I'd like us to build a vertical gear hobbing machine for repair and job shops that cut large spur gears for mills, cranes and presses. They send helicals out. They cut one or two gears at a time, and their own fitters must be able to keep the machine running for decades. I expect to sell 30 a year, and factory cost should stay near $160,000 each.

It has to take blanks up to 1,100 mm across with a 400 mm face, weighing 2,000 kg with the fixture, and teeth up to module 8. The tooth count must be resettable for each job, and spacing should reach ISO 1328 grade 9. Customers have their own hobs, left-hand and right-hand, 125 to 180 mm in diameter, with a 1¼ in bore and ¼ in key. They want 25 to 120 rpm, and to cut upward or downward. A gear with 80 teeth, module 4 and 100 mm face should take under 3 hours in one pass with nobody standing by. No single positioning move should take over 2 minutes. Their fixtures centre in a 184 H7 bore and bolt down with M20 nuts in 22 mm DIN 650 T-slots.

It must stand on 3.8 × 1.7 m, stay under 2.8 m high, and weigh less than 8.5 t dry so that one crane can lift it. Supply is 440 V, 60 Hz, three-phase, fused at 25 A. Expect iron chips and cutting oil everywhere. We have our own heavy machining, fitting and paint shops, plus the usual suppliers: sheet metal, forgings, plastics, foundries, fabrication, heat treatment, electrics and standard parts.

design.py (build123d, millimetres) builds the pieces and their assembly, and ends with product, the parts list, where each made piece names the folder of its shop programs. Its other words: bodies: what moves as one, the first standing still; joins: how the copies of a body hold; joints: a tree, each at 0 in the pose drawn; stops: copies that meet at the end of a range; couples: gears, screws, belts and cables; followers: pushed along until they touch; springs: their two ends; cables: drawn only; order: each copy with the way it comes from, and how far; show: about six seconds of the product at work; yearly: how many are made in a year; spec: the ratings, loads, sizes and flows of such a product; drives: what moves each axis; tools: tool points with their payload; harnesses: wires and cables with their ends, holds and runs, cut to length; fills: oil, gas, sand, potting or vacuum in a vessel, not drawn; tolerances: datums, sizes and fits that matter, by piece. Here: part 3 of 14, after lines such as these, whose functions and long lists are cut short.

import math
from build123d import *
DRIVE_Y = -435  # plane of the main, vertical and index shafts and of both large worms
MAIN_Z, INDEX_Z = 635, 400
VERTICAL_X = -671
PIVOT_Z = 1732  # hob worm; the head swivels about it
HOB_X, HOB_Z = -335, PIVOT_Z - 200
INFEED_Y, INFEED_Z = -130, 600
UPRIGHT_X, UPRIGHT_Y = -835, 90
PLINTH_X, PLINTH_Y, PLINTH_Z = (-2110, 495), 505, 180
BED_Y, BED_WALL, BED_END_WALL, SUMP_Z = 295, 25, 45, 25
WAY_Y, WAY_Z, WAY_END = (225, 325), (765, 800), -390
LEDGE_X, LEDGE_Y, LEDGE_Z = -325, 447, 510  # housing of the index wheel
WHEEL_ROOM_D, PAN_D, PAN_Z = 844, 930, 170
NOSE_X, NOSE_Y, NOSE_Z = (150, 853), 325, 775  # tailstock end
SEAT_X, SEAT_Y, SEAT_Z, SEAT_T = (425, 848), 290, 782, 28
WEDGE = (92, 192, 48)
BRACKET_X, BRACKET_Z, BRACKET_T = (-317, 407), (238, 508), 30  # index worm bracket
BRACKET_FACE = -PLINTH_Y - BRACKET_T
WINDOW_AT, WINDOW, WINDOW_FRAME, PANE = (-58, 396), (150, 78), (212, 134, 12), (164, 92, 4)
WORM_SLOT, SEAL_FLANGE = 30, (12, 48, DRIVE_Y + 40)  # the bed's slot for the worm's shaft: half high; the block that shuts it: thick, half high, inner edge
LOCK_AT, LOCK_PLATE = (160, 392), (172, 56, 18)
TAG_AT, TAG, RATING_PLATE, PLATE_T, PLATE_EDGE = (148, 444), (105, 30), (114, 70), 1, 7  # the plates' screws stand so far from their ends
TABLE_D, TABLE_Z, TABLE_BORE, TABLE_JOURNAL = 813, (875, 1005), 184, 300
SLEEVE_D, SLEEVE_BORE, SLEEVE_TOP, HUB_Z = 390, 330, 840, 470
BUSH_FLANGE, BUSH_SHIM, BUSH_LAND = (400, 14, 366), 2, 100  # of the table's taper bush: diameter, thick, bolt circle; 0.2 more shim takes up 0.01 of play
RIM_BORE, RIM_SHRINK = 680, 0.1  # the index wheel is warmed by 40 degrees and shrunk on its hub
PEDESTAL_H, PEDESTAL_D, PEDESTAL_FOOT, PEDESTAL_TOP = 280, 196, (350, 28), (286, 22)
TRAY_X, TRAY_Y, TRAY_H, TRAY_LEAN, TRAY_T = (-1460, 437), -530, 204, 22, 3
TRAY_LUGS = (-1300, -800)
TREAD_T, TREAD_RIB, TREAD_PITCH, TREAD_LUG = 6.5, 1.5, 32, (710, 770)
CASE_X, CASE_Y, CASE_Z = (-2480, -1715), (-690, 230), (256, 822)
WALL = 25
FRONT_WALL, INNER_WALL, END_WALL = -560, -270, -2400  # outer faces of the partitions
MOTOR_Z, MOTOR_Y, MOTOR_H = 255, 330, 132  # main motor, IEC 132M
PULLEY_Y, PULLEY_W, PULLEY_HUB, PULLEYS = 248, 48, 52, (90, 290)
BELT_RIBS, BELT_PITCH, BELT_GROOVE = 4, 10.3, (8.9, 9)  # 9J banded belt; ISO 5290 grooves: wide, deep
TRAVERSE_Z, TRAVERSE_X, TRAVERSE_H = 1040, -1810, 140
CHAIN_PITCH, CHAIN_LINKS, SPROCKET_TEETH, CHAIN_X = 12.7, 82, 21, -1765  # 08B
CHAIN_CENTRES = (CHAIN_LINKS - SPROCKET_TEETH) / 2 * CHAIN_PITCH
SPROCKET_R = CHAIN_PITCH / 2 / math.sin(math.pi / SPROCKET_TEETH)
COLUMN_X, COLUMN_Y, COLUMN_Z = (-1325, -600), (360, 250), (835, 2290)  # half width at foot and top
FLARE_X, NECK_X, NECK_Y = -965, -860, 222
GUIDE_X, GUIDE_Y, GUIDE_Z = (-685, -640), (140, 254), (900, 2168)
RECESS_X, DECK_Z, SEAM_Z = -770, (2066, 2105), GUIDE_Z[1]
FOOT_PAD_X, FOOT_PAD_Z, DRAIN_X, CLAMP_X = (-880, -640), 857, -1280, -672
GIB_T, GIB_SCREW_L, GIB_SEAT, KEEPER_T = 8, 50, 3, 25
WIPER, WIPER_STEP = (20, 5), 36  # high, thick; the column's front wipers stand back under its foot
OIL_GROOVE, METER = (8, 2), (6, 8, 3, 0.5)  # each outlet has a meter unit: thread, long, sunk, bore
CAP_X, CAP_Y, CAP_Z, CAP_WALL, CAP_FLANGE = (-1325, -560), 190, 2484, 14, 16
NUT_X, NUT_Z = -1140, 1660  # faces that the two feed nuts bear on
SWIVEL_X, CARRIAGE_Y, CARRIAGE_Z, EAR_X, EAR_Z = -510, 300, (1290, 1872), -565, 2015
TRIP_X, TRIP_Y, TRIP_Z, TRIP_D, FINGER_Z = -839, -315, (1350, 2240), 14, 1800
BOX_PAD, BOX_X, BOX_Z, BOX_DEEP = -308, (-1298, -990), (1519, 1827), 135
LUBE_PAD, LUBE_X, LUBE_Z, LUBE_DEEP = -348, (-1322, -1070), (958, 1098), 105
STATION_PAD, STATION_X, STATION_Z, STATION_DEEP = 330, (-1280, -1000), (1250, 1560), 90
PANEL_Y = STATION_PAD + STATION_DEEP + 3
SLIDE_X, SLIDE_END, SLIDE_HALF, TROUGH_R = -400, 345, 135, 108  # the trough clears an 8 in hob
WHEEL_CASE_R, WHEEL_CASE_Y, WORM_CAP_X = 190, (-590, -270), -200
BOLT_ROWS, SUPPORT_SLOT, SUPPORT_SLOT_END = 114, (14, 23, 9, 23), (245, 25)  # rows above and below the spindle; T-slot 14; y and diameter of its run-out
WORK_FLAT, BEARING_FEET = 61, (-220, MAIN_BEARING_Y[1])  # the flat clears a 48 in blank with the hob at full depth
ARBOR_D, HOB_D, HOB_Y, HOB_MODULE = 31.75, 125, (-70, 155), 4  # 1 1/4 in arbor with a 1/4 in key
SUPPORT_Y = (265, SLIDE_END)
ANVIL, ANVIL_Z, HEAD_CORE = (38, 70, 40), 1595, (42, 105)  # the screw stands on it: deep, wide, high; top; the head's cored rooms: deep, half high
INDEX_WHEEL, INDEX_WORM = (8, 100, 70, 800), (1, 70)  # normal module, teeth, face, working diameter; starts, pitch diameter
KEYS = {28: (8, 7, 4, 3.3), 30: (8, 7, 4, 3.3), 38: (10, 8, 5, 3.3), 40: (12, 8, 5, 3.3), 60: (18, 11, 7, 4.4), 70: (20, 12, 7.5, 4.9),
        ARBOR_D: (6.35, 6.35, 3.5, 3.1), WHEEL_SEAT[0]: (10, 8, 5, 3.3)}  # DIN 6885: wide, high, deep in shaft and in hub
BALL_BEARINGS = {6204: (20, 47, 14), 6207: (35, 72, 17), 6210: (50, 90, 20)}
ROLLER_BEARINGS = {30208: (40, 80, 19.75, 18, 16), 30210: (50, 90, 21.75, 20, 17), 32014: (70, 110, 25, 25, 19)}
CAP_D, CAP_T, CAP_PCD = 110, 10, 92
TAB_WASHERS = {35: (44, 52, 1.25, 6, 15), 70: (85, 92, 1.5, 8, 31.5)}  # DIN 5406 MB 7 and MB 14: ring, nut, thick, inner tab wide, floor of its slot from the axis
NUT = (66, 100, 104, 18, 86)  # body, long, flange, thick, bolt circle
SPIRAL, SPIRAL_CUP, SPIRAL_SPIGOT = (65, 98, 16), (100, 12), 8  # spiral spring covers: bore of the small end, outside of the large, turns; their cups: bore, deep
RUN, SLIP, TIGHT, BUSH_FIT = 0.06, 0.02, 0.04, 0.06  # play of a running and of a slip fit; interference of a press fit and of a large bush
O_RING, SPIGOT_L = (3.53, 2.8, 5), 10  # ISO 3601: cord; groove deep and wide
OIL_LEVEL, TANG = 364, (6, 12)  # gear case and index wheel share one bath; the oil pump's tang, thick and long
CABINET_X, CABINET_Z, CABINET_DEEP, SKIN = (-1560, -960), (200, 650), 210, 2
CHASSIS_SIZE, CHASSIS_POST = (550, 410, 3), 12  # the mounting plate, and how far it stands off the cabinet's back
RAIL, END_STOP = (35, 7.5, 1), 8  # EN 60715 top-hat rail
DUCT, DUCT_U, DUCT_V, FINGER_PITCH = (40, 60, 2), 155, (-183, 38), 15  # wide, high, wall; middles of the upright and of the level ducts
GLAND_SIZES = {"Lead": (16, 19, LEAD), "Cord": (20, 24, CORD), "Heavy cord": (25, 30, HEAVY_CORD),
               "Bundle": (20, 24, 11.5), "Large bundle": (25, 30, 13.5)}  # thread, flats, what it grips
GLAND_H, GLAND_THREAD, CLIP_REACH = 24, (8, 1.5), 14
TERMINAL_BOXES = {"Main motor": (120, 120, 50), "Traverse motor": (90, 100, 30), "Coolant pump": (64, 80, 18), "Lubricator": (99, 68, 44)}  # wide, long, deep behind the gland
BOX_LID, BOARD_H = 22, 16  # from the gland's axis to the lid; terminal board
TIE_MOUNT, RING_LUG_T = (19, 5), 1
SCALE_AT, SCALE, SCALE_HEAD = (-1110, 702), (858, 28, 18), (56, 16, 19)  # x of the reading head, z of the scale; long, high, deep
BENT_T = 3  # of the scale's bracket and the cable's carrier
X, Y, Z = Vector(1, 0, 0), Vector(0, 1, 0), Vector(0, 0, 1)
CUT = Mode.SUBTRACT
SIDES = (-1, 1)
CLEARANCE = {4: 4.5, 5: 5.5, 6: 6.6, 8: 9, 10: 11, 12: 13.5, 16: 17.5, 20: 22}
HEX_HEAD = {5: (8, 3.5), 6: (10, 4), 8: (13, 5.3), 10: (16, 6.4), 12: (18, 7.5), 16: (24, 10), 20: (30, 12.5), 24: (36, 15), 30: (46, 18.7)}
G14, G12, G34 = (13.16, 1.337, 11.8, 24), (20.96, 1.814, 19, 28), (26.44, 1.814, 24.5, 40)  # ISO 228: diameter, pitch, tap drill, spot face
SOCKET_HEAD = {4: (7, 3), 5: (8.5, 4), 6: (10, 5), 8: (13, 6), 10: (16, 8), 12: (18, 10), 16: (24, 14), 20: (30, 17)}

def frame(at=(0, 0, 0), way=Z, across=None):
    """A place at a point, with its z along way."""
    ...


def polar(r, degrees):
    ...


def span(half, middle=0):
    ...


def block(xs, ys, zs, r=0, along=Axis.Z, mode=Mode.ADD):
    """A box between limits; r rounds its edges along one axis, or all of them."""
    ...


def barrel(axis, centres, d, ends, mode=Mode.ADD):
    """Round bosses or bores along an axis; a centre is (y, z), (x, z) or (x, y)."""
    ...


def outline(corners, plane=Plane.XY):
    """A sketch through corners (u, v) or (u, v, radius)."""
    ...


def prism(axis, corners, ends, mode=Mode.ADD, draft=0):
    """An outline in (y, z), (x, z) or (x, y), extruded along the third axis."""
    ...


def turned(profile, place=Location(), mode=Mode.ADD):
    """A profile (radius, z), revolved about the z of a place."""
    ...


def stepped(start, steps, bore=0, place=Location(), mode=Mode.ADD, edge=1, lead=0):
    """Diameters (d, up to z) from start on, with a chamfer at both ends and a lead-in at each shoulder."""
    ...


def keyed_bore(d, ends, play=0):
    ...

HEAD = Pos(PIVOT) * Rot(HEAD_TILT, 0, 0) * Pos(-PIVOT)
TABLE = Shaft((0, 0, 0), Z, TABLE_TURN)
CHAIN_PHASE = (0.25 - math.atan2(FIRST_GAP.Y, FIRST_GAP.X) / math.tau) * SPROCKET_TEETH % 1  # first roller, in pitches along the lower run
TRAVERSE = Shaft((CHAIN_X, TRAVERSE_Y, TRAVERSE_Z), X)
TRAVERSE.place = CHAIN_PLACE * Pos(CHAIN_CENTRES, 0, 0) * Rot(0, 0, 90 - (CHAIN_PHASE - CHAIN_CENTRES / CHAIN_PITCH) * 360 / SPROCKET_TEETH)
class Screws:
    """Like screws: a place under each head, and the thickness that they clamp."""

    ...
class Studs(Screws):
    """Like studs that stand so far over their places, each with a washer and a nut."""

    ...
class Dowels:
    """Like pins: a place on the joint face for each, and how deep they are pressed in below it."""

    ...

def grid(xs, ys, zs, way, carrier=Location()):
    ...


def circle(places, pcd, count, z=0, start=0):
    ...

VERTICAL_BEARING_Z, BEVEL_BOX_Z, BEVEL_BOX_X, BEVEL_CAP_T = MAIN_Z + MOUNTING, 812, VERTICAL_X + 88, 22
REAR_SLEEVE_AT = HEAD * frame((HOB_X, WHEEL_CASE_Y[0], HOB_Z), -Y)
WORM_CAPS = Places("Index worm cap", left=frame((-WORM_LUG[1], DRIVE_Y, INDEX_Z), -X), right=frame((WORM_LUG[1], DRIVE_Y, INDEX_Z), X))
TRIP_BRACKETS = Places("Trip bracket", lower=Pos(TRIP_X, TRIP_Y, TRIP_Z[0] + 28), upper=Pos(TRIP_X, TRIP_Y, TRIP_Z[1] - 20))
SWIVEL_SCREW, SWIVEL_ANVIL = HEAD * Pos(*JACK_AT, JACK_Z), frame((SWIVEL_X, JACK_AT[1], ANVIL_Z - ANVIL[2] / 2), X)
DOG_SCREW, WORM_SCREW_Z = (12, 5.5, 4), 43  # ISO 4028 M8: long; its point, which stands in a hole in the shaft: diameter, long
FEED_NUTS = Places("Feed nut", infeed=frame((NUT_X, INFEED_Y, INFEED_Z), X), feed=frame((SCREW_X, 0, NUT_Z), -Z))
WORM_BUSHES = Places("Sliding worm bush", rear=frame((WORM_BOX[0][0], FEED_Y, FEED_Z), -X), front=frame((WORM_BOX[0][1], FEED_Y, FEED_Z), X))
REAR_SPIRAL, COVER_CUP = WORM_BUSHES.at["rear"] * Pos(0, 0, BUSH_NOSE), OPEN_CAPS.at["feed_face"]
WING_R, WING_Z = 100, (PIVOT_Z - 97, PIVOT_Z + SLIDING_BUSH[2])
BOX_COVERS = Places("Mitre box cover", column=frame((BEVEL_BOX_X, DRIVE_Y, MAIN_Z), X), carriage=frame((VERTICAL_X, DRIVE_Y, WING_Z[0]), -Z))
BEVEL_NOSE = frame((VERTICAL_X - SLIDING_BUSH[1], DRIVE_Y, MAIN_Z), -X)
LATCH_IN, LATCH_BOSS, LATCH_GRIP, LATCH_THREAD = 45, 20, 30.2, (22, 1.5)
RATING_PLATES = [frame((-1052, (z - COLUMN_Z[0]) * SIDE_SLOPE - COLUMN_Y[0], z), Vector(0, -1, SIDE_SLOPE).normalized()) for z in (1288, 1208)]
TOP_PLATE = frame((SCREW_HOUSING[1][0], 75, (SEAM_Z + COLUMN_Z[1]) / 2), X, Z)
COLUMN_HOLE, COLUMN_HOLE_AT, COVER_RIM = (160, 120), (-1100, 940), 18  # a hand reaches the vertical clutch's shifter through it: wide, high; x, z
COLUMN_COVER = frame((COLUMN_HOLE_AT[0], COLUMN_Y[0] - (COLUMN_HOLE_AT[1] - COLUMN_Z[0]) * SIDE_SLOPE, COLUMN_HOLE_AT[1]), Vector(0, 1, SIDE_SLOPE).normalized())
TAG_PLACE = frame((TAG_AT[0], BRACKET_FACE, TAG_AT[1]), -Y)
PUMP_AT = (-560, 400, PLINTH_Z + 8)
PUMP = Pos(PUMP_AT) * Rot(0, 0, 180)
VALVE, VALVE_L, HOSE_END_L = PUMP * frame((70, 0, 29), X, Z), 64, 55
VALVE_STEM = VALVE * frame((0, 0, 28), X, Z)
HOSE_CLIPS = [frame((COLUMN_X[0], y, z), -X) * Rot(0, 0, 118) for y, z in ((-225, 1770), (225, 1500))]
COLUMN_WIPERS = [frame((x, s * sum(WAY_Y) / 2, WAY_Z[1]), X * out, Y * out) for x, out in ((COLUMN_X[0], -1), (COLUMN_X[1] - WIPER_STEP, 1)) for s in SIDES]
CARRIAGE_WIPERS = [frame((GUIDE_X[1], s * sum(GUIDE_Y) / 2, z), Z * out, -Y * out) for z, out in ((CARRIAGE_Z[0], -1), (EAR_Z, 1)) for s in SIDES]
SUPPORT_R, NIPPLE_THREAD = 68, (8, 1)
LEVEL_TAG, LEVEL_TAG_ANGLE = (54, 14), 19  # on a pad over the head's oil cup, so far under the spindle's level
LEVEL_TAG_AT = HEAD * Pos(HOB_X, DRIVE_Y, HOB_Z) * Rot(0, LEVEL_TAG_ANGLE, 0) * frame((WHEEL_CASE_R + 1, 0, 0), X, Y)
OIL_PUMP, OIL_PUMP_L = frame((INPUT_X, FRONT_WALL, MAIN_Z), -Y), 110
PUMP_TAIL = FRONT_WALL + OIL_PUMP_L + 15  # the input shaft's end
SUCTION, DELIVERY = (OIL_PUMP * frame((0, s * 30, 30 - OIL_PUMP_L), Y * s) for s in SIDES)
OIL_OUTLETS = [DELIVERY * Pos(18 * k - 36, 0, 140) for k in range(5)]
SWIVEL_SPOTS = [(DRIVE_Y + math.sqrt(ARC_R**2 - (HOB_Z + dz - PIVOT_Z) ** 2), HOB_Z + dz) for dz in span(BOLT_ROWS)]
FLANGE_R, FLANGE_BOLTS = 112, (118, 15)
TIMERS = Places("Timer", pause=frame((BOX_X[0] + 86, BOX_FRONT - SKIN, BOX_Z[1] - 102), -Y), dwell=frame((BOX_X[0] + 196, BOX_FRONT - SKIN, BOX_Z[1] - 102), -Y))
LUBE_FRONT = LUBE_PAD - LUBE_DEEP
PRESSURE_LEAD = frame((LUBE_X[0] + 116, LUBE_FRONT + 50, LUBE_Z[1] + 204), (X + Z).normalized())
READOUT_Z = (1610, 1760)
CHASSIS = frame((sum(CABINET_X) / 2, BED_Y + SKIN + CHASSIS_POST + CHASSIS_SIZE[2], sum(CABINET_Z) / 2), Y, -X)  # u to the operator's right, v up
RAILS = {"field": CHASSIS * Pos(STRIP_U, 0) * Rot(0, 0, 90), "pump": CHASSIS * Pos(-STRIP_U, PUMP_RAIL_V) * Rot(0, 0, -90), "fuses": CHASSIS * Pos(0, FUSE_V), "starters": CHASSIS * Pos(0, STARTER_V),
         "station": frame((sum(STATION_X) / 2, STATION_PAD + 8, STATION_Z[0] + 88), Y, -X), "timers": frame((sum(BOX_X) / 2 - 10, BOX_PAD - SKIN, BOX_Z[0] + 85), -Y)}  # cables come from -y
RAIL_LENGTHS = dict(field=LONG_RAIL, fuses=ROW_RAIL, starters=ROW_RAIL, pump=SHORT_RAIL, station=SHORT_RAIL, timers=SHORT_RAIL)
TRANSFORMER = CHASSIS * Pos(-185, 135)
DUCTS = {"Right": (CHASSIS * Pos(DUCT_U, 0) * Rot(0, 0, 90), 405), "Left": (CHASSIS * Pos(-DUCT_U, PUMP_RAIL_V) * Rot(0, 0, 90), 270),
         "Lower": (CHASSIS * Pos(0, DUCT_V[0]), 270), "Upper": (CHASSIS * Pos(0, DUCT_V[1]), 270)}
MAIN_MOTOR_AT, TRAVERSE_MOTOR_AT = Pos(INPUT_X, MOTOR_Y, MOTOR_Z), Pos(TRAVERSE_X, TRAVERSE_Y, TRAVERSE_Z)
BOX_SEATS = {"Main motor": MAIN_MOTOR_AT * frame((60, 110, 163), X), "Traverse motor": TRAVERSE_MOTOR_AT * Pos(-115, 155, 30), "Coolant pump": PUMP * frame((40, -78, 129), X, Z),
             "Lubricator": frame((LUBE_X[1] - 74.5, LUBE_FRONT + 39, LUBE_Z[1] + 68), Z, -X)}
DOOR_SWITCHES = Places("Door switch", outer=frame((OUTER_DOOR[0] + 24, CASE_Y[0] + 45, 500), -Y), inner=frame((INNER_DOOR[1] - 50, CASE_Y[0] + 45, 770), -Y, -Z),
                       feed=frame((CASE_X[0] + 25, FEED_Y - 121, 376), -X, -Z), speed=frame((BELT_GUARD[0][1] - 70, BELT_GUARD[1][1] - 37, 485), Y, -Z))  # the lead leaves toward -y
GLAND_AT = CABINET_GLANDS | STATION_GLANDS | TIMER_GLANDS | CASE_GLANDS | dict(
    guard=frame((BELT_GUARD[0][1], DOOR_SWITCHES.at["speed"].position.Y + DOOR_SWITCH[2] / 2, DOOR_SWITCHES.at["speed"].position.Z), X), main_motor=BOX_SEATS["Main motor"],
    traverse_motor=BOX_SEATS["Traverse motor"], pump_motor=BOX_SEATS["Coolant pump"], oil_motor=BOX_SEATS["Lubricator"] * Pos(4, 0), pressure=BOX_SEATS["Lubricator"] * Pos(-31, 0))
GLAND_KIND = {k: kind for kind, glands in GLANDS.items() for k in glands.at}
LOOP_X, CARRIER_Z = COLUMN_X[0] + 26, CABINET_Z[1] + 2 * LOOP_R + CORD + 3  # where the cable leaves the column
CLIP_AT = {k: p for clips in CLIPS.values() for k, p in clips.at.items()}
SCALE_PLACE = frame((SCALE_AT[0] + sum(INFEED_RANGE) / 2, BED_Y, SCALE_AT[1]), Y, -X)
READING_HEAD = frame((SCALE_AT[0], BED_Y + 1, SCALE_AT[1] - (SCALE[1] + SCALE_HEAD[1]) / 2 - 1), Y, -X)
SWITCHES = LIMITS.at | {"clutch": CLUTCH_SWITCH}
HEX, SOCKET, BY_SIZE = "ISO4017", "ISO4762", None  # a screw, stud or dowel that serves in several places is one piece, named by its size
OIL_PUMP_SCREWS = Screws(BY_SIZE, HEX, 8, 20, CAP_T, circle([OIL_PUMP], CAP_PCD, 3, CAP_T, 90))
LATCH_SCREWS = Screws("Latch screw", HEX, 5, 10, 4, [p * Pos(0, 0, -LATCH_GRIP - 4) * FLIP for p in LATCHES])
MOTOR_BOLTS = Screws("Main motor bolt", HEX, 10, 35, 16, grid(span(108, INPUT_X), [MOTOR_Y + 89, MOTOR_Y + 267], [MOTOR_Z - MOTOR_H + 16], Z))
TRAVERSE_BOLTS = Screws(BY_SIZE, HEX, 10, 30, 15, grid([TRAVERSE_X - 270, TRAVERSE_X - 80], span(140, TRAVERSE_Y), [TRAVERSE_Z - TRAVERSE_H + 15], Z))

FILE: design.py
TABLE_BUSH = Pos(0, 0, SLEEVE_TOP + BUSH_SHIM)
TABLE_BUSH_SCREWS = Screws(BY_SIZE, HEX, 10, 30, BUSH_FLANGE[1] + BUSH_SHIM, circle([TABLE_BUSH], BUSH_FLANGE[2], 8, BUSH_FLANGE[1], 22.5))
RIM_BOLTS = Screws("Wheel rim bolt", SOCKET, 12, 45, 22, circle([TABLE.at(INDEX_Z + INDEX_WHEEL[2] / 2 + 22)], RIM_BORE + 46, 10))
PAN_BOLTS = Screws(BY_SIZE, HEX, 10, 30, 15, circle([frame((0, 0, PAN_Z - 15), -Z)], PAN_D - 44, 16, 0, 11.25))
BRACKET_BOLTS = Screws("Worm bracket bolt", HEX, 16, 55, BRACKET_T, grid([-259 + 204 * k for k in range(4)], [BRACKET_FACE], [485, 310, 268], -Y))
WORM_CAP_SCREWS = Screws("Index worm cap screw", HEX, 8, 25, 12, circle(WORM_CAPS, 108, 4, 12, 45))
SEAL_BLOCK_SCREWS = Screws(BY_SIZE, SOCKET, 6, 25, SEAL_FLANGE[0], grid([LEDGE_X - SEAL_FLANGE[0]], [DRIVE_Y - 55, DRIVE_Y + 25], span(SEAL_FLANGE[1] - 8, INDEX_Z), -X))
WINDOW_SCREWS = Screws(BY_SIZE, SOCKET, 6, 16, 6, grid([*span(92, WINDOW_AT[0]), WINDOW_AT[0]], [BRACKET_FACE - 6], span(55, WINDOW_AT[1]), -Y))
LOCK_BOLTS = Screws("Lock plate bolt", HEX, 20, 40, LOCK_PLATE[2], grid([LOCK_AT[0] - 42, LOCK_AT[0] + 24], [BRACKET_FACE - LOCK_PLATE[2]], [LOCK_AT[1]], -Y))
SEAT_SCREWS = Screws(BY_SIZE, HEX, 16, 50, SEAT_T, grid([490, 650, 810], span(SEAT_Y - 28), [SEAT_Z + SEAT_T], Z))
T_NUT_R = 140
PEDESTAL_STUDS = Studs("Pedestal", 20, 100, 33, PEDESTAL_FOOT[1], circle([TABLE.at(TABLE_Z[1] + PEDESTAL_FOOT[1])], 2 * T_NUT_R, 3, 0, 60))
TRAY_SCREWS = Screws(BY_SIZE, HEX, 8, 16, TRAY_T, grid([*TRAY_LUGS, -270, 330], [-470], [LEDGE_Z + TRAY_T], Z))
REAR_TRAY_SCREWS = Screws(BY_SIZE, HEX, 8, 16, TRAY_T, grid([-285, -190, 190, 380], [415], [LEDGE_Z + TRAY_T], Z))
TREAD_SCREWS = Screws(BY_SIZE, HEX, 10, 25, TREAD_T, grid([466], [-352, -410], [LEDGE_Z + TREAD_T], Z))
APRON_SCREWS = Screws(BY_SIZE, HEX, 6, 12, 3, grid([395, 425], [-NOSE_Y - 3], [735], -Y))
COLUMN_KEEPER_BOLTS = Screws(BY_SIZE, HEX, 12, 45, KEEPER_T, grid([COLUMN_X[0] + 55 + 158 * k for k in range(5)], span(COLUMN_Y[0] - 14), [WAY_Z[0] - KEEPER_T], -Z))
CARRIAGE_KEEPER_BOLTS = Screws(BY_SIZE, HEX, 16, 50, KEEPER_T, grid([GUIDE_X[0] - KEEPER_T], span(CARRIAGE_Y - 19), [CARRIAGE_Z[0] + 42 + 128 * k for k in range(6)], -X))
GIB_SCREWS = [*grid([COLUMN_X[0] + 110 + 237 * k for k in range(3)], [WAY_Y[1] + GIB_T], [sum(WAY_Z) / 2], Y),
              *grid([sum(GUIDE_X) / 2], [GUIDE_Y[1] + GIB_T], [CARRIAGE_Z[0] + 106 + 256 * k for k in range(3)], Y)]  # on the gib's back
COLUMN_CLAMP, CLAMP_SCREW, CLAMP_TURN = frame((CLAMP_X, WAY_Y[1] + GIB_T, sum(WAY_Z) / 2), Y, Z - X), (16, 38), 90  # its tip bears on the gib
CLAMP_STOP = Dowels("Clamp stop", 12, 60, 18, [COLUMN_CLAMP * Rot(0, 0, CLAMP_TURN) * Pos(50, 13.6, COLUMN_Y[0] - WAY_Y[1] - GIB_T)])  # the released lever rests on it
GIB_WALLS = [COLUMN_Y[0] - 1 - WAY_Y[1] - GIB_T] * 3 + [CARRIAGE_Y - 1 - GUIDE_Y[1] - GIB_T] * 3
COLUMN_WIPER_SCREWS, CARRIAGE_WIPER_SCREWS = (Screws(BY_SIZE, SOCKET, 5, 16, WIPER[1], [p * Pos(u, 13, WIPER[1]) for p in places for u in span(30)])
                                              for places in (COLUMN_WIPERS, CARRIAGE_WIPERS))
WORM_BOX_BOLTS = Screws(BY_SIZE, HEX, 12, 45, 20, grid(span(103, UPRIGHT_X), [UPRIGHT_Y - 20, UPRIGHT_Y + 62], [WAY_Z[1] - 20], -Z))
WORM_BUSH_SCREWS = Screws(BY_SIZE, HEX, 8, 20, 8, circle(WORM_BUSHES, 100, 3, 8, 90))
COVER_CUP_SCREWS = Screws(BY_SIZE, SOCKET, 6, 25, 14, circle([COVER_CUP], 134, 3, 14, 30))
NUT_BRACKET_BOLTS = Screws("Nut bracket bolt", HEX, 16, 60, 40, grid(span(30, NUT_X - NUT[1] / 2), span(48, INFEED_Y), [WAY_Z[1] - 40], -Z))
NUT_SCREWS = Screws(BY_SIZE, SOCKET, 8, 30, NUT[3], circle(FEED_NUTS, NUT[4], 4, NUT[3], 45))
BEVEL_BOX_BOLTS = Screws(BY_SIZE, SOCKET, 16, 70, 45, [frame((x, -COLUMN_Y[0] - 45, z), -Y) for x, z in ((-878, 808), (-835, 783), (-792, 808))])
BOX_COVER_SCREWS = Screws(BY_SIZE, SOCKET, 6, 20, 8, circle(BOX_COVERS, 173, 4, 8, 45))
BOX_NOSE_SCREWS = Screws(BY_SIZE, SOCKET, 6, 25, 12, circle([BEVEL_NOSE], 173, 6, 12))
BOX_CAP_SCREWS = Screws(BY_SIZE, SOCKET, 8, 25, 11, circle([frame((VERTICAL_X, DRIVE_Y, BEVEL_BOX_Z + 11))], 124, 4, 0, 45))
TOP_H = COLUMN_Z[1] - SEAM_Z
TOP_BOLTS = Screws("Column cap bolt", HEX, 12, 160, CAP_FLANGE + TOP_H, grid([-1160, -990], span(COLUMN_Y[1] - 15), [COLUMN_Z[1] + CAP_FLANGE], Z) + grid([-730], [NECK_Y - 15], [COLUMN_Z[1] + CAP_FLANGE], Z))
ARM_BOLTS = Screws("Cap arm bolt", SOCKET, 12, 190, 45 + TOP_H, grid([-832, -730], [15 - NECK_Y], [COLUMN_Z[1] + 45], Z))
TOP_DOWELS, CAP_DOWELS = (Dowels(BY_SIZE, 10, 30, 16, [Pos(-1240, COLUMN_Y[1] - 15, z), Pos(-790, NECK_Y - 15, z)]) for z in (SEAM_Z, COLUMN_Z[1]))
TRIP_BOLTS = Screws(BY_SIZE, SOCKET, 8, 30, 15, [p * frame((30, -NECK_Y - 15 - TRIP_Y, dz), -Y) for p in TRIP_BRACKETS for dz in span(10)])
FINGER_SCREWS = Screws(BY_SIZE, SOCKET, 8, 30, 16, grid([VERTICAL_X - WING_R - 16], [-400, -370], [FINGER_Z], -X))
ANVIL_SCREWS = Screws(BY_SIZE, SOCKET, 10, 45, ANVIL[0] - 11, grid(span(18), [0], [ANVIL[0] - 11], Z, SWIVEL_ANVIL))
SWIVEL_STUDS = Studs(BY_SIZE, 16, 75, 25, 25, [HEAD * frame((SWIVEL_X + 25, DRIVE_Y + polar(FLANGE_R, a)[0], PIVOT_Z + polar(FLANGE_R, a)[1]), X) for a in FLANGE_BOLTS])
CLAMP_STUDS = Studs("Head clamp", 16, 180, 24, SLIDE_X - SWIVEL_X, [HEAD * frame((SLIDE_X, y, z), X) for y, z in SWIVEL_SPOTS])
MAIN_BEARING_STUDS = Studs(BY_SIZE, 16, 75, 25, 25, grid([SLIDE_X + 25], span(32, sum(BEARING_FEET) / 2), span(BOLT_ROWS, HOB_Z), X, HEAD))
SUPPORT_STUDS = Studs("Support", 12, 75, 20, 34, grid([SLIDE_X + 34], span(22, sum(SUPPORT_Y) / 2), span(BOLT_ROWS, HOB_Z), X, HEAD))
MAIN_BEARING_DOWELS = Dowels(BY_SIZE, 10, 40, 18, grid([SLIDE_X], [sum(BEARING_FEET) / 2], span(BOLT_ROWS, HOB_Z), X, HEAD))
SUPPORT_PIN = Dowels("Support pin", SUPPORT_SLOT[0], 30, 23, grid([SLIDE_X], [sum(SUPPORT_Y) / 2], [HOB_Z + BOLT_ROWS], -X, HEAD))  # runs in the upper T-slot and sets the support's height
WHEEL_COVER_SCREWS = Screws("Wheel cover screw", SOCKET, 12, 35, 17, [HEAD * frame((HOB_X + 17, y, HOB_Z + dz), X) for y, dz in
                                                                      ((-556, 96), (-556, -96), (-498, 133), (-498, -177), (-358, -177), (-343, 140), (-296, 98), (-296, -98))])
WHEEL_COVER_DOWELS = Dowels(BY_SIZE, 10, 40, 18, [HEAD * frame((HOB_X, y, HOB_Z + dz), X) for y, dz in ((-503, 105), (-322, -100))])
REAR_SLEEVE_SCREWS = Screws(BY_SIZE, SOCKET, 6, 20, 10, circle([REAR_SLEEVE_AT], 156, 4, 10, 45))

HEAD_CAP_SCREWS = Screws(BY_SIZE, SOCKET, 10, 45, 28, circle([HEAD * frame((WORM_CAP_X + 28, DRIVE_Y, PIVOT_Z), X)], 124, 3, 0, 90))
NOZZLE, NOZZLE_LUG, NOZZLE_H = HEAD * frame((SLIDE_X + 40, 20, HOB_Z + SLIDE_HALF), X), (52, 12, 74), 62  # the lug: wide, thick, long
HOSE_ELBOW, ELBOW_H = NOZZLE * frame((0, NOZZLE_H, 0), Y), 48
NOZZLE_SCREWS = Screws(BY_SIZE, SOCKET, 8, 25, NOZZLE_LUG[1], grid(span(13), [NOZZLE_LUG[1]], [14 - NOZZLE_LUG[2]], Y, NOZZLE))
BOX_SCREWS = Screws(BY_SIZE, SOCKET, 6, 12, 2, grid([BOX_X[0] + 30, BOX_X[1] - 30], [BOX_PAD - 2], [BOX_Z[0] + 30, BOX_Z[1] - 30], -Y))
TIMER_SCREWS = Screws(BY_SIZE, SOCKET, 4, 20, 16, circle(TIMERS, 92, 2, 16, 90))
LUBE_SCREWS = Screws(BY_SIZE, HEX, 8, 20, 6, grid([LUBE_X[0] + 40, LUBE_X[1] - 15], [LUBE_PAD - 6], [LUBE_Z[0] - 12], -Y))
PLATE_SCREWS = Screws(BY_SIZE, SOCKET, 4, 8, PLATE_T, [p * Pos(u, 0, PLATE_T) for p in RATING_PLATES for u in span(RATING_PLATE[0] / 2 - PLATE_EDGE)])
TAG_SCREWS = Screws(BY_SIZE, SOCKET, 4, 8, PLATE_T, [TAG_PLACE * Pos(u, 0, PLATE_T) for u in span(TAG[0] / 2 - PLATE_EDGE)])
TOP_PLATE_SCREWS, LEVEL_TAG_SCREWS = (Screws(BY_SIZE, SOCKET, 4, 8, PLATE_T, [place * Pos(u, 0, PLATE_T) for u in span(size[0] / 2 - PLATE_EDGE)])
                                      for place, size in ((TOP_PLATE, RATING_PLATE), (LEVEL_TAG_AT, LEVEL_TAG)))
COLUMN_COVER_SCREWS = Screws(BY_SIZE, HEX, 6, 12, 3, grid(*[span(size / 2 + 6) for size in COLUMN_HOLE], [3], Z, COLUMN_COVER))
STATION_SCREWS = Screws(BY_SIZE, SOCKET, 8, 25, 8, grid([STATION_X[0] + 40, STATION_X[1] - 40], [STATION_PAD + 8], [STATION_Z[0] + 40, STATION_Z[1] - 40], Y))
PANEL_SCREWS = Screws(BY_SIZE, SOCKET, 5, 12, 3, grid([STATION_X[0] + 11, STATION_X[1] - 11], [PANEL_Y], [STATION_Z[0] + 11, STATION_Z[1] - 11], Y))
READOUT_SCREWS = Screws(BY_SIZE, SOCKET, 6, 16, 4, grid([sum(STATION_X) / 2], [STATION_PAD + 4], [READOUT_Z[0] - 12, READOUT_Z[1] + 12], Y))
CABINET_SCREWS = Screws(BY_SIZE, SOCKET, 8, 16, 2, grid([CABINET_X[0] + 30, CABINET_X[1] - 30], [BED_Y + 2], [CABINET_Z[0] + 60, CABINET_Z[1] - 60], Y))
PUMP_PLATE_SCREWS = Screws(BY_SIZE, HEX, 8, 20, 8, grid(span(90, PUMP_AT[0]), [PLINTH_Y - 11, BED_Y + 41], [PUMP_AT[2]], Z))
PUMP_SCREWS = Screws(BY_SIZE, SOCKET, 6, 16, 10, circle([PUMP], 115, 4, 10, 45))
CLIP_SCREWS = Screws(BY_SIZE, HEX, 8, 16, 3, [p * Pos(36, 0, 3) for p in HOSE_CLIPS])
CHASSIS_SCREWS = Screws(BY_SIZE, SOCKET, 6, 12, CHASSIS_SIZE[2], grid(span(CHASSIS_SIZE[0] / 2 - 14), span(CHASSIS_SIZE[1] / 2 - 12), [0], Z, CHASSIS))
RAIL_SCREWS = Screws(BY_SIZE, SOCKET, 4, 6, RAIL[2], [RAILS[k] * Pos(u, 0, RAIL[2]) for k, long in RAIL_LENGTHS.items() for u in span(long / 2 - 10)])
DUCT_SCREWS = Screws(BY_SIZE, SOCKET, 4, 6, DUCT[2], [p * Pos(u, 0, DUCT[2]) for p, long in DUCTS.values() for u in span(long / 2 - 45)])
TRANSFORMER_SCREWS = Screws(BY_SIZE, SOCKET, 5, 12, 2, grid(span(40), span(36), [2], Z, TRANSFORMER))
SWITCH_SCREWS = Screws("Limit switch screw", SOCKET, 4, 30, 22, [p * Pos(u, 0, 22) for p in SWITCHES.values() for u in span(10)])
DOOR_SWITCH_SCREWS = Screws("Door switch screw", SOCKET, 4, 16, 9, [p * Pos(0, v, 9) for p in DOOR_SWITCHES for v in span(20)])
CABLE_CLIP_SCREWS = Screws(BY_SIZE, SOCKET, 5, 12, 2, [p * Pos(0, 0, 2) for p in CLIP_AT.values()])
SCALE_SCREWS = Screws(BY_SIZE, SOCKET, 4, 20, 12, grid((*span(SCALE[0] / 2 - 11.5), 0), [3], [12], Z, SCALE_PLACE))
HEAD_SCREWS = Screws("Reading head screw", SOCKET, 4, 10, BENT_T, grid(span(20), [0], [SCALE_HEAD[2] + BENT_T], Z, READING_HEAD))
SCALE_BRACKET_SCREWS = Screws(BY_SIZE, SOCKET, 6, 12, BENT_T, grid(span(18, SCALE_AT[0]), [COLUMN_Y[0] + BENT_T], [COLUMN_Z[0] - 16], Y))
CARRIER_SCREWS = Screws(BY_SIZE, HEX, 8, 16, BENT_T, grid([COLUMN_X[0] - BENT_T], [245, 305], [CARRIER_Z + 32], -X))
EARTH_SCREW = Screws("Earth screw", HEX, 6, 12, RING_LUG_T, [frame((CABINET_X[1] + 90, BED_Y + RING_LUG_T, CABINET_Z[1] - 120), Y, -X)])


# ================================================================ standard parts
def hexagon(flats, ends, mode=Mode.ADD):
    prism("z", [polar(flats / math.sqrt(3), 60 * k) for k in range(6)], ends, mode)


def make_screw(standard, d, long):
    with BuildPart() as screw:
        turned([(0, -long), (d / 2 - 0.6, -long), (d / 2, 0.6 - long), (d / 2, 0), (0, 0)])
        if standard == HEX:
            hexagon(HEX_HEAD[d][0], (0, HEX_HEAD[d][1]))
        elif standard == SOCKET:
            barrel("z", (0, 0), SOCKET_HEAD[d][0], (0, d))
            hexagon(SOCKET_HEAD[d][1], (0.45 * d, d), CUT)
        else:
            hexagon(d / 2, (-0.45 * d, 0), CUT)
    return screw.part


def make_stud(d, long):
    with BuildPart() as stud:
        stepped(-long, [(d, 0)], edge=0.6)
    return stud.part


def make_nut(d, high):
    with BuildPart() as nut:
        hexagon(HEX_HEAD[d][0], (0, high))
        Hole(d / 2)
    return nut.part


def make_ring(bore, outside, long, edge=0):
    with BuildPart() as ring:
        stepped(0, [(outside, long)], bore, edge=edge)
    return ring.part


def make_lock_nut(d, outside, high):
    with BuildPart() as nut:
        stepped(0, [(outside, high)], d)
        with PolarLocations(outside / 2, 4):
            Box(6, 6, 2 * high, mode=CUT)
    return nut.part


def make_tab_washer(d):
    """One tab lies in the shaft's slot, and one is bent into the nut; the spare tabs are left off"""
    ring, nut, thick, wide, floor = TAB_WASHERS[d]
    with BuildPart() as washer:
        stepped(0, [(ring, thick)], d, edge=0)
        block((floor + 0.2, nut / 2), span(wide / 2 - 0.2), (0, thick))
        block((nut / 2 - thick, nut / 2), span(2.8), (0, 6))
    return washer.part


def make_dog_screw():
    long, point, short = DOG_SCREW
    with BuildPart() as screw:
        stepped(0, [(point, short), (8, long)], edge=0.3)
        hexagon(4, (long - 4, long), CUT)
    return screw.part


def make_key(d, long):
    """As it lies in a shaft of diameter d about z."""
    wide, high, deep, _ = KEYS[d]
    with BuildPart() as key:
        with BuildSketch(Plane.YZ.offset(d / 2 - deep)):
            SlotOverall(long, wide, rotation=90)
        extrude(amount=high)
    return key.part


def ball_track(number):
    bore, outside, _ = BALL_BEARINGS[number]
    return bore + 0.32 * (outside - bore)


def make_inner_ring(number):
    """The row of balls is drawn as a ring"""
    bore, _, wide = BALL_BEARINGS[number]
    with BuildPart() as ring:
        stepped(0, [(ball_track(number), wide)], bore, edge=0)
        with Locations((0, 0, wide / 2)):
            Torus(ball_track(number) / 2, 0.15 * wide)
    return ring.part


def make_outer_ring(number):
    _, outside, wide = BALL_BEARINGS[number]
    with BuildPart() as ring:
        stepped(0, [(outside, wide)], ball_track(number) + RUN, edge=0.3)
        with Locations((0, 0, wide / 2)):
            Torus(ball_track(number) / 2, 0.15 * wide + RUN / 2, mode=CUT)
    return ring.part


def raceway(number, z):
    bore, outside = ROLLER_BEARINGS[number][:2]
    return (bore + outside) / 4 + 0.05 * (outside - bore) + z * math.tan(math.radians(15))


def make_cup(number):
    _, outside, _, _, wide = ROLLER_BEARINGS[number]
    with BuildPart() as cup:
        turned([(raceway(number, 0), 0), (outside / 2, 0), (outside / 2, wide), (raceway(number, wide), wide)])
    return cup.part


def make_cone(number):
    """Inner ring and rollers as one cone"""
    bore, outside, total, wide, cup = ROLLER_BEARINGS[number]
    with BuildPart() as cone:
        turned([(bore / 2, total - wide), (raceway(number, total - wide) - 0.04, total - wide), (raceway(number, cup) - 0.04, cup), (bore / 2 + 0.22 * (outside - bore), total), (bore / 2, total)])
    return cone.part


def make_ball_knob():
    with BuildPart() as knob:
        with Locations((0, 0, 19)):
            Sphere(16)
        stepped(-12, [(8, 0), (18, 8)], edge=0.6)
    return knob.part


def make_sight_glass():
    with BuildPart() as glass:
        barrel("z", (0, 0), G34[0], (-10, 0))
        hexagon(32, (0, 8))
        barrel("z", (0, 0), 22, (6, 8), CUT)
    return glass.part


def make_oil_elbow():
    with BuildPart() as elbow:
        barrel("z", (0, 0), G14[0], (-10, 0))
        hexagon(19, (0, 8))
        block(span(9), span(9), (8, 28), 2, None)
        barrel("x", (0, 18), 14, (-30, 0))
    return elbow.part


def make_return_fitting():
    with BuildPart() as fitting:
        stepped(-10, [(G12[0], 0), (24, 12)], edge=0)
        hexagon(24, (0, 7))
        hexagon(27, (11, 26))
        Hole(7.5)
    return fitting.part


def make_oil_plug(d, long, collar, high, socket):
    with BuildPart() as plug:
        stepped(-long, [(d, 0), (collar, high)])
        hexagon(socket, (high - 0.75 * socket, high), CUT)
    return plug.part


def make_grease_nipple():
    with BuildPart() as nipple:
        stepped(-5.5, [(NIPPLE_THREAD[0], 0), (5, 6), (6.5, 9.5)], edge=0.8)
        hexagon(9, (0, 3))
    return nipple.part


def make_tube_nipple():
    with BuildPart() as nipple:
        stepped(-6, [(NIPPLE_THREAD[0], 0), (8, 10)], edge=0.6)
        hexagon(10, (0, 4))
        hexagon(10, (8, 18))
        Hole(1.5)
    return nipple.part


def make_meter_unit():
    """At 1.5 bar it passes 0.01 L/min of way oil; its check valve is not drawn"""
    d, long, _, bore = METER
    with BuildPart() as meter:
        stepped(0, [(d, long)], bore, edge=0.5)
        hexagon(3, (0, 2), CUT)
    return meter.part


JUNCTION_PORTS = [frame((u, v, 11), way) for u, v, way in ((-30, 0, -X), (30, 0, X), (0, -24, -Y), (0, 24, Y))]  # inlet and three metered outlets


def make_oil_junction():
    with BuildPart() as junction:
        stepped(-8, [(8, 0), (14, 3)], edge=0.6)
        block(span(16), span(10), (2, 20), 2, None)
        for place in JUNCTION_PORTS:
            stepped(-16, [(8, -10), (11, 0)], place=place)
    return junction.part


def make_oil_gauge():
    """An elbow with a lidded cup, filled to its brim; x is up."""
    cup = frame((0, 0, 26), X)
    with BuildPart() as gauge:
        stepped(-12, [(G12[0], 0), (26, 26)], edge=0.6)
        hexagon(27, (0, 8))
        stepped(-15, [(30, 24), (34, 28)], place=cup, edge=2)
        block((20, 29), span(6), (6, 12), 2, Axis.Y)  # hinge of the lid
        barrel("z", (0, 0), 12, (-12, 26), CUT)
        stepped(-8, [(22, 24)], place=cup, mode=CUT)
    return gauge.part


def make_o_ring(bore):
    cord, deep, _ = O_RING
    with BuildPart() as ring:
        Torus(bore / 2 - deep + cord / 2, cord / 2)
    return ring.part


def make_wiper(long):
    """The lip presses on the way at y = 0."""
    high, thick = WIPER
    with BuildPart() as wiper:
        prism("x", [(-0.3, thick), (-0.3, thick + 1), (6, thick), (high, thick), (high, 0), (5, 0)], span(long / 2))
        barrel("z", [(u, 13) for u in span(30)], CLEARANCE[5], (0, thick), CUT)
    return wiper.part


def make_spiral_cover(long):
    """A coiled strip whose turns slide in each other; they are drawn as rings"""
    bore, outside, turns = SPIRAL
    strip, step = (outside - bore) / 2 / turns, long / turns

    def side(r, lap):
        ends = [0, *(k * step + lap for k in range(1, turns)), long]
        return [(r + k * strip, z) for k in range(turns) for z in ends[k:k + 2]]

    with BuildPart() as cover:
        turned(side(bore / 2 + strip, -0.4 * step) + side(bore / 2, 0.4 * step)[::-1])
    return cover.part


def make_coolant_valve():
    stem = VALVE.inverse() * VALVE_STEM
    with BuildPart() as body:
        stepped(-12, [(G34[0], 0), (32, 12), (40, 46)])
        hexagon(32, (0, 12))
        hexagon(32, (45, VALVE_L))
        stepped(0, [(20, 32)], place=stem)
        with Locations(stem):
            Sphere(16.05, mode=CUT)
        stepped(0, [(10.1, 32)], place=stem, mode=CUT)
        stepped(-12, [(18, VALVE_L - 14), (G34[0], VALVE_L)], mode=CUT)
        with Locations(stem * Pos(-11, 0, 33)):
            Box(10, 6, 8)  # stop lug
    return body.part


def make_valve_lever():
    """Ball, stem and lever; two ears meet the body's lug."""
    with BuildPart() as lever:
        Sphere(16, rotation=(0, 90, 0))
        barrel("z", (0, 0), 10, (10, 36))
        prism("z", [(95, -8, 6), (95, 8, 6), (12, 8), (12, 15), (3, 15), (3, 5.5), (-5.5, 5.5), (-15, 5.5), (-15, 3), (-4, 3), (-4, -4), (10, -8)], (33, 36))
        barrel("x", (0, 0), 18, span(17), CUT)
    return lever.part


def make_hose_end():
    with BuildPart() as end:
        stepped(-12, [(G34[0], 12), (41, HOSE_END_L)], 18)
        hexagon(32, (0, 10))
        Hole(9)
    return end.part


def make_hose_elbow():
    with BuildPart() as elbow:
        stepped(-12, [(G12[0], 0), (28, ELBOW_H - 24), (44, ELBOW_H + 22)], edge=2)
        stepped(0, [(30, 25), (41, 25 + HOSE_END_L)], place=frame((0, 0, ELBOW_H), -X))
        barrel("z", (0, 0), 14, (-12, ELBOW_H), CUT)
        barrel("x", (0, ELBOW_H), 18, (-25 - HOSE_END_L, 8), CUT)
    return elbow.part


def make_oil_pump():
    """Goes through the wall like a bearing cap, with its ports inside the case."""
    with BuildPart() as pump:
        stepped(-OIL_PUMP_L, [(68, -WALL), (BALL_BEARINGS[6207][1] - RUN, 0), (CAP_D, CAP_T)])
        for place in (SUCTION, DELIVERY):
            stepped(-13, [(G14[0], 0), (G14[3], 5)], place=OIL_PUMP.inverse() * place, mode=CUT)
        stepped(-OIL_PUMP_L, [(14 + RUN, -60), (30 + RUN, -40)], mode=CUT)
        OIL_PUMP_SCREWS.clear(inside=OIL_PUMP)
    return pump.part


def make_oil_pump_shaft():
    with BuildPart() as shaft:
        stepped(FRONT_WALL + 40.1, [(30, FRONT_WALL + 59.9), (14, PUMP_TAIL + TANG[1] - 1)])
        for s in SIDES:
            block(span(8), (s * TANG[0] / 2, s * 8), (PUMP_TAIL - 1, PUMP_TAIL + TANG[1]), mode=CUT)
    return shaft.part


def make_oil_strainer():
    end = SUCTION.position.Z - CASE_Z[0] - 36
    with BuildPart() as strainer:
        stepped(-10, [(G14[0], end - 55), (44, end)])
        hexagon(19, (0, 8))
        barrel("z", (0, 0), 9, (-10, end - 2), CUT)
    return strainer.part


def make_oil_manifold():
    outlets = [DELIVERY.inverse() * place for place in OIL_OUTLETS]
    top = outlets[0].position.Z - 12
    with BuildPart() as manifold:
        stepped(-10, [(G14[0], top - 10)])
        hexagon(19, (0, 8))
        block(span(46), span(10), (top - 22, top), 2)
        barrel("z", [(place.position.X, 0) for place in outlets], 12, (top, top + 12))
    return manifold.part


def make_pump_strainer():
    with BuildPart() as strainer:
        stepped(-28, [(92, 0), (38, 9)], edge=1)
        stepped(-27, [(90, -1), (34, 9)], mode=CUT)
        with Locations((0, 0, -14)):
            with PolarLocations(45, 24):
                Box(6, 2, 20, mode=CUT)
    return strainer.part


def make_door_latch():
    with BuildPart() as housing:
        stepped(0.1 - LATCH_GRIP, [(19, -LATCH_BOSS), (LATCH_THREAD[0], 0)], edge=0)
        hexagon(27, (0, 5))
        Hole(6)
    return housing.part


def make_latch_knob():
    with BuildPart() as knob:
        stepped(-LATCH_GRIP, [(12 - RUN, 5.05), (26, 13)], edge=0)
        block(span(30), span(5), (12, 30), 4)
        block(span(4), span(4), (-LATCH_GRIP - 3.9, -LATCH_GRIP))
        barrel("z", (0, 0), LATCH_SCREWS.d, (-LATCH_GRIP - 4, 9 - LATCH_GRIP), CUT)
    return knob.part


def make_latch_tongue():
    with BuildPart() as tongue:
        block((-10, 32), span(9), (-LATCH_GRIP - 4, -LATCH_GRIP), 8)
        block(span(4.15), span(4.15), (-LATCH_GRIP - 4, -LATCH_GRIP), mode=CUT)
    return tongue.part


def make_crank_handle():
    with BuildPart() as handle:
        turned([(0, -16), (5, -16), (5, 0), (10, 0), (10, 6), (7, 18, 12), (14, 60, 60), (9, 80, 7), (0, 80)])
    return handle.part


def make_clamp_lever():
    d, long = CLAMP_SCREW
    with BuildPart() as lever:
        stepped(0, [(12, 4), (d, long), (30, long + 26)])
        turned([(0, 0), (6.5, 0), (9, 120, 8), (0, 120)], Pos(0, 0, long + 12) * Rot(0, 75, 0))
    return lever.part


def make_hose_clip():
    with BuildPart() as clip:
        barrel("y", (0, 22), 44, span(12))
        block((0, 50), span(12), (0, 3))
        barrel("y", (0, 22), 38, span(12), CUT)
        barrel("z", (36, 0), 9, (0, 3), CUT)
    return clip.part


def gland_holes(wheres, wall, inside=Location(), play=0):
    for k in wheres:
        stepped(-wall, [(GLAND_SIZES[GLAND_KIND[k]][0] + play, 0)], place=inside.inverse() * GLAND_AT[k], mode=CUT)


def terminal_box(unit):
    """With its glands' wall on z = 0, its board at the far end, and open toward +y."""
    wide, long, deep = TERMINAL_BOXES[unit]
    with BuildPart() as box:
        block(span(wide / 2), (-deep, BOX_LID), (-long, 0), 4, Axis.Y)
        block(span(wide / 2 - 4), (-14, BOX_LID), (4 - long, -GLAND_THREAD[0]), 3, Axis.Y, CUT)
        block(span(wide / 2 - 1), (-14, 8), (4 - long, BOARD_H - long))
    return box.part.moved(BOX_SEATS[unit])


def make_terminal_lid(unit):
    wide, long, _ = TERMINAL_BOXES[unit]
    with BuildPart() as lid:
        block(span(wide / 2), (BOX_LID, BOX_LID + 3), (-long, 0), 4, Axis.Y)
        barrel("y", [(u, z) for u in span(wide / 2 - 5) for z in (-5, 5 - long)], 6, (BOX_LID + 3, BOX_LID + 5))
    return lid.part


def make_main_motor():
    """IEC 132M B3; the shaft's shoulder is at the origin and the shaft points to -y."""
    box = terminal_box("Main motor").moved(MAIN_MOTOR_AT.inverse())
    with BuildPart() as motor:
        stepped(1, [(104, 13), (237, 36), (248, 67), (227, 322), (258, 425)], place=frame(way=Y), edge=8)
        with BuildSketch(Plane.XZ.offset(-67)):
            with PolarLocations(116, 17, -30, 240, endpoint=True):
                Rectangle(26, 5)
        extrude(amount=-255)
        for s in SIDES:
            block((s * 67, s * 125), (71, 285), (-MOTOR_H, 16 - MOTOR_H))
            block((s * 67, s * 88), (71, 285), (-MOTOR_H, -65))
        block(span(45), (70, 160), (100, 120))
        add(box)
        gland_holes(["main_motor"], GLAND_THREAD[0], MAIN_MOTOR_AT)
        barrel("y", (0, 0), 38.2, (0, 330), CUT)
        MOTOR_BOLTS.drill(12, (-16, 0), MAIN_MOTOR_AT, None)
    return motor.part


def make_main_motor_shaft():
    with BuildPart() as shaft:
        stepped(-80, [(38, 329)])
        block((14, 22), span(5), (-75, -5))
        barrel("z", (0, 0), 12, (-80, -52), CUT)
    return shaft.part


def make_traverse_motor():
    """Round frame; the shaft's shoulder is at the origin and the shaft points to +x."""
    box = terminal_box("Traverse motor").moved(TRAVERSE_MOTOR_AT.inverse())
    with BuildPart() as motor:
        turned([(0, -300), (128, -300, 14), (128, -104), (116, -104), (116, -96), (123, -96), (123, -58, 45), (62, -12, 20), (45, -1), (0, -1)], frame(way=X))
        block((-286, -104), span(127), (10 - TRAVERSE_H, 0))
        for s in SIDES:
            block((-290, -60), (s * 60, s * 155), (-TRAVERSE_H, 15 - TRAVERSE_H), 12)
            block((-280, -70), (s * 60, s * 90), (-TRAVERSE_H, -70))
        for k in range(4):  # the end shield's bolts, and the air slots between them
            y, z = polar(112, 45 + 90 * k)
            barrel("x", (y, z), 26, (-96, -44))
            prism("x", [(y + u, z + v) for u, v in (polar(9, 60 * n) for n in range(6))], (-44, -38))
            prism("x", [polar(r, 90 * k + a) for r, a in ((110, -22), (140, -22), (140, 22), (110, 22))], (-104, -86), CUT)
        barrel("x", (0, 0), 28.2, (-250, 0), CUT)
        add(box)
        gland_holes(["traverse_motor"], GLAND_THREAD[0], TRAVERSE_MOTOR_AT)
        TRAVERSE_BOLTS.clear(inside=TRAVERSE_MOTOR_AT)
    return motor.part


def make_traverse_motor_shaft():
    with BuildPart() as shaft:
        TRAVERSE.steps(TRAVERSE_X - 249, [(28, TRAVERSE_X + 55)])
        block((10, 17), span(4), (-38, 4))
    return shaft.part


def vees(angle, top, bottom):
    """The belt's ribs or their grooves, as (height over the pitch line, place across); the pulley's rim is at 2."""
    half = lambda h: BELT_GROOVE[0] / 2 + (h - 2) * math.tan(math.radians(angle / 2))
    return [(h, (k - (BELT_RIBS - 1) / 2) * BELT_PITCH + s * half(h)) for k in range(BELT_RIBS) for h, s in ((top, -1), (bottom, -1), (bottom, 1), (top, 1))]


def make_belt():
    """Four ribs on one band; the small pulley is at the origin."""
    centres, (small, large) = MAIN_Z - MOTOR_Z, (d / 2 for d in PULLEYS)
    lean = 90 + math.degrees(math.asin((large - small) / centres))
    a, b = polar(small, lean), (centres + polar(large, lean)[0], polar(large, lean)[1])
    ribs = vees(38, 2.6, -5.5)
    with BuildPart() as belt:
        with BuildLine() as line:
            Line(a, b)
            ThreePointArc(b, (centres + large, 0), (b[0], -b[1]))
            Line((b[0], -b[1]), (a[0], -a[1]))
            ThreePointArc((a[0], -a[1]), (-small, 0), a)
        sweep(outline([*ribs, (4, ribs[-1][1]), (4, ribs[0][1])], Plane(origin=a, x_dir=polar(1, lean), z_dir=polar(1, lean - 90))), line.wire())
    return belt.part


def make_traverse_chain():
    """The links' plates are drawn as two bands"""
    run, rollers = CHAIN_CENTRES / CHAIN_PITCH, []
    for s in (k + CHAIN_PHASE for k in range(CHAIN_LINKS // 2)):
        u, v = polar(SPROCKET_R, 90 - max(s - run, 0) * 360 / SPROCKET_TEETH)
        u += min(s, run) * CHAIN_PITCH
        rollers += [(u, v), (CHAIN_CENTRES - u, -v)]
    with BuildPart() as chain:
        with BuildSketch(Plane.XY.offset(3.9), Plane.XY.offset(-7.2)):
            with Locations((CHAIN_CENTRES / 2, 0)):
                SlotCenterToCenter(CHAIN_CENTRES, 2 * SPROCKET_R + 11.8)
                SlotCenterToCenter(CHAIN_CENTRES, 2 * SPROCKET_R - 11.8, mode=CUT)
        extrude(amount=3.3)
        barrel("z", rollers, 8.51, span(3.9))
    return chain.part


LIFT_PITCH, LIFT_LINKS = 25.4, 7


def make_lift_chain():
    """16B; the strand above the carriage has its links, and the rest runs on as a line"""
    with BuildPart() as chain:
        for k in range(LIFT_LINKS):
            inside, outside = (12.6, 15.6) if k % 2 == 0 else (8.6, 12.6)
            with BuildSketch(Plane.XZ.offset(inside), Plane.XZ.offset(-outside)):
                with Locations((0, (k + 0.5) * LIFT_PITCH)):
                    SlotCenterToCenter(LIFT_PITCH, 21, rotation=90)
                    with Locations((20.5, 0), (-20.5, 0)):
                        Circle(13, mode=CUT)
            extrude(amount=outside - inside)
        barrel("y", [(0, k * LIFT_PITCH) for k in range(1, LIFT_LINKS + 1)], 15.88, span(8.6))
        barrel("y", [(0, k * LIFT_PITCH) for k in range(1, LIFT_LINKS + 1)], 8, span(18))
        barrel("y", (0, 0), 8, span(18), CUT)
    return chain.part


def make_eye_bolt():
    with BuildPart() as eye:
        stepped(-27, [(16, 0), (35, 12)])
        with Locations((0, 0, 32)):
            Torus(24.5, 7, rotation=(90, 0, 0))
    return eye.part


def make_levelling_wedge():
    """Stowed on the tailstock seat until the machine is set down on them."""
    wide, long, high = WEDGE
    with BuildPart() as wedge:
        block(span(wide / 2), (0, long), (0, high))
        with Locations((0, long / 2, high)):
            with GridLocations(wide / 4, 1, 3, 1):
                Box(6, long, 6, mode=CUT)
        barrel("z", (0, 85), 38, (0, high), CUT)
        barrel("y", (0, 28), 16, (0, 60), CUT)
    return wedge.part


def make_wedge_screw():
    with BuildPart() as screw:
        stepped(-58, [(16, 0), (32, 18)], edge=3)
    return screw.part


def make_coolant_pump():
    box = terminal_box("Coolant pump").moved(PUMP.inverse())
    with BuildPart() as pump:
        stepped(-120, [(96, -80), (50, 0), (130, 10), (72, 58), (122, 200)], edge=6)
        add(box)
        gland_holes(["pump_motor"], GLAND_THREAD[0], PUMP)
        barrel("x", (0, 29), 36, (0, 70))
        barrel("x", (0, 29), G34[0], (56, 70), CUT)
        barrel("z", (0, 0), 38, (-120, -110), CUT)
        PUMP_SCREWS.clear(inside=PUMP)
    return pump.part


def make_lubricator():
    (x0, x1), (z0, z1), front, box = LUBE_X, LUBE_Z, LUBE_FRONT, terminal_box("Lubricator")
    with BuildPart() as unit:
        block(LUBE_X, (front, LUBE_PAD), LUBE_Z, 8, None)
        block((x0 + 25, x1), (LUBE_PAD - 6, LUBE_PAD), (z0 - 24, z0 + 10))
        block((x0 + 56, x0 + 74), (front, front + 3), (z0 + 42, z1 - 20), mode=CUT)  # level window
        block((x0 + 40, x0 + 112), (front + 18, LUBE_PAD - 15), (z1 - 10, z1 + 115), 12, None)  # motor
        add(box)
        gland_holes(["oil_motor", "pressure"], GLAND_THREAD[0])
        barrel("z", (x0 + 74, front + 54), 26, (z1 + 110, z1 + 160))
        block((x0 + 42, x0 + 104), (front + 32, front + 76), (z1 + 155, z1 + 200), 6, None)  # pressure switch
        stepped(-34, [(22, 0)], place=PRESSURE_LEAD, edge=3)
        LUBE_SCREWS.clear()
    return unit.part


def make_hob():
    """One right-hand start and twelve gashes; each row of teeth is relieved behind its cutting face."""
    long, step, r, gashes, land, relief = HOB_Y[1] - HOB_Y[0], math.pi * HOB_MODULE, HOB_D / 2, 12, 18, 3

    def rack(degrees, drop):
        middle = long / 2 + step * (degrees / 360 - 0.5)
        teeth = [(r - drop - h, middle + (k - 7.5) * step + w) for k in range(16) for h, w in ((10, -5), (0, -1.3), (0, 1.3), (10, 5))]
        return Wire.make_polygon([(*polar(u, degrees), z) for u, z in ((44, teeth[0][1]), *teeth, (44, teeth[-1][1]))])

    with BuildPart() as hob:
        stepped(0, [(72, 5), (92, long - 5), (72, long)])
        add([Solid.make_loft([rack(a, 0), rack(a - land, relief)], True) for a in range(land, 360, 360 // gashes)])
        keyed_bore(ARBOR_D, (0, long))
    return hob.part
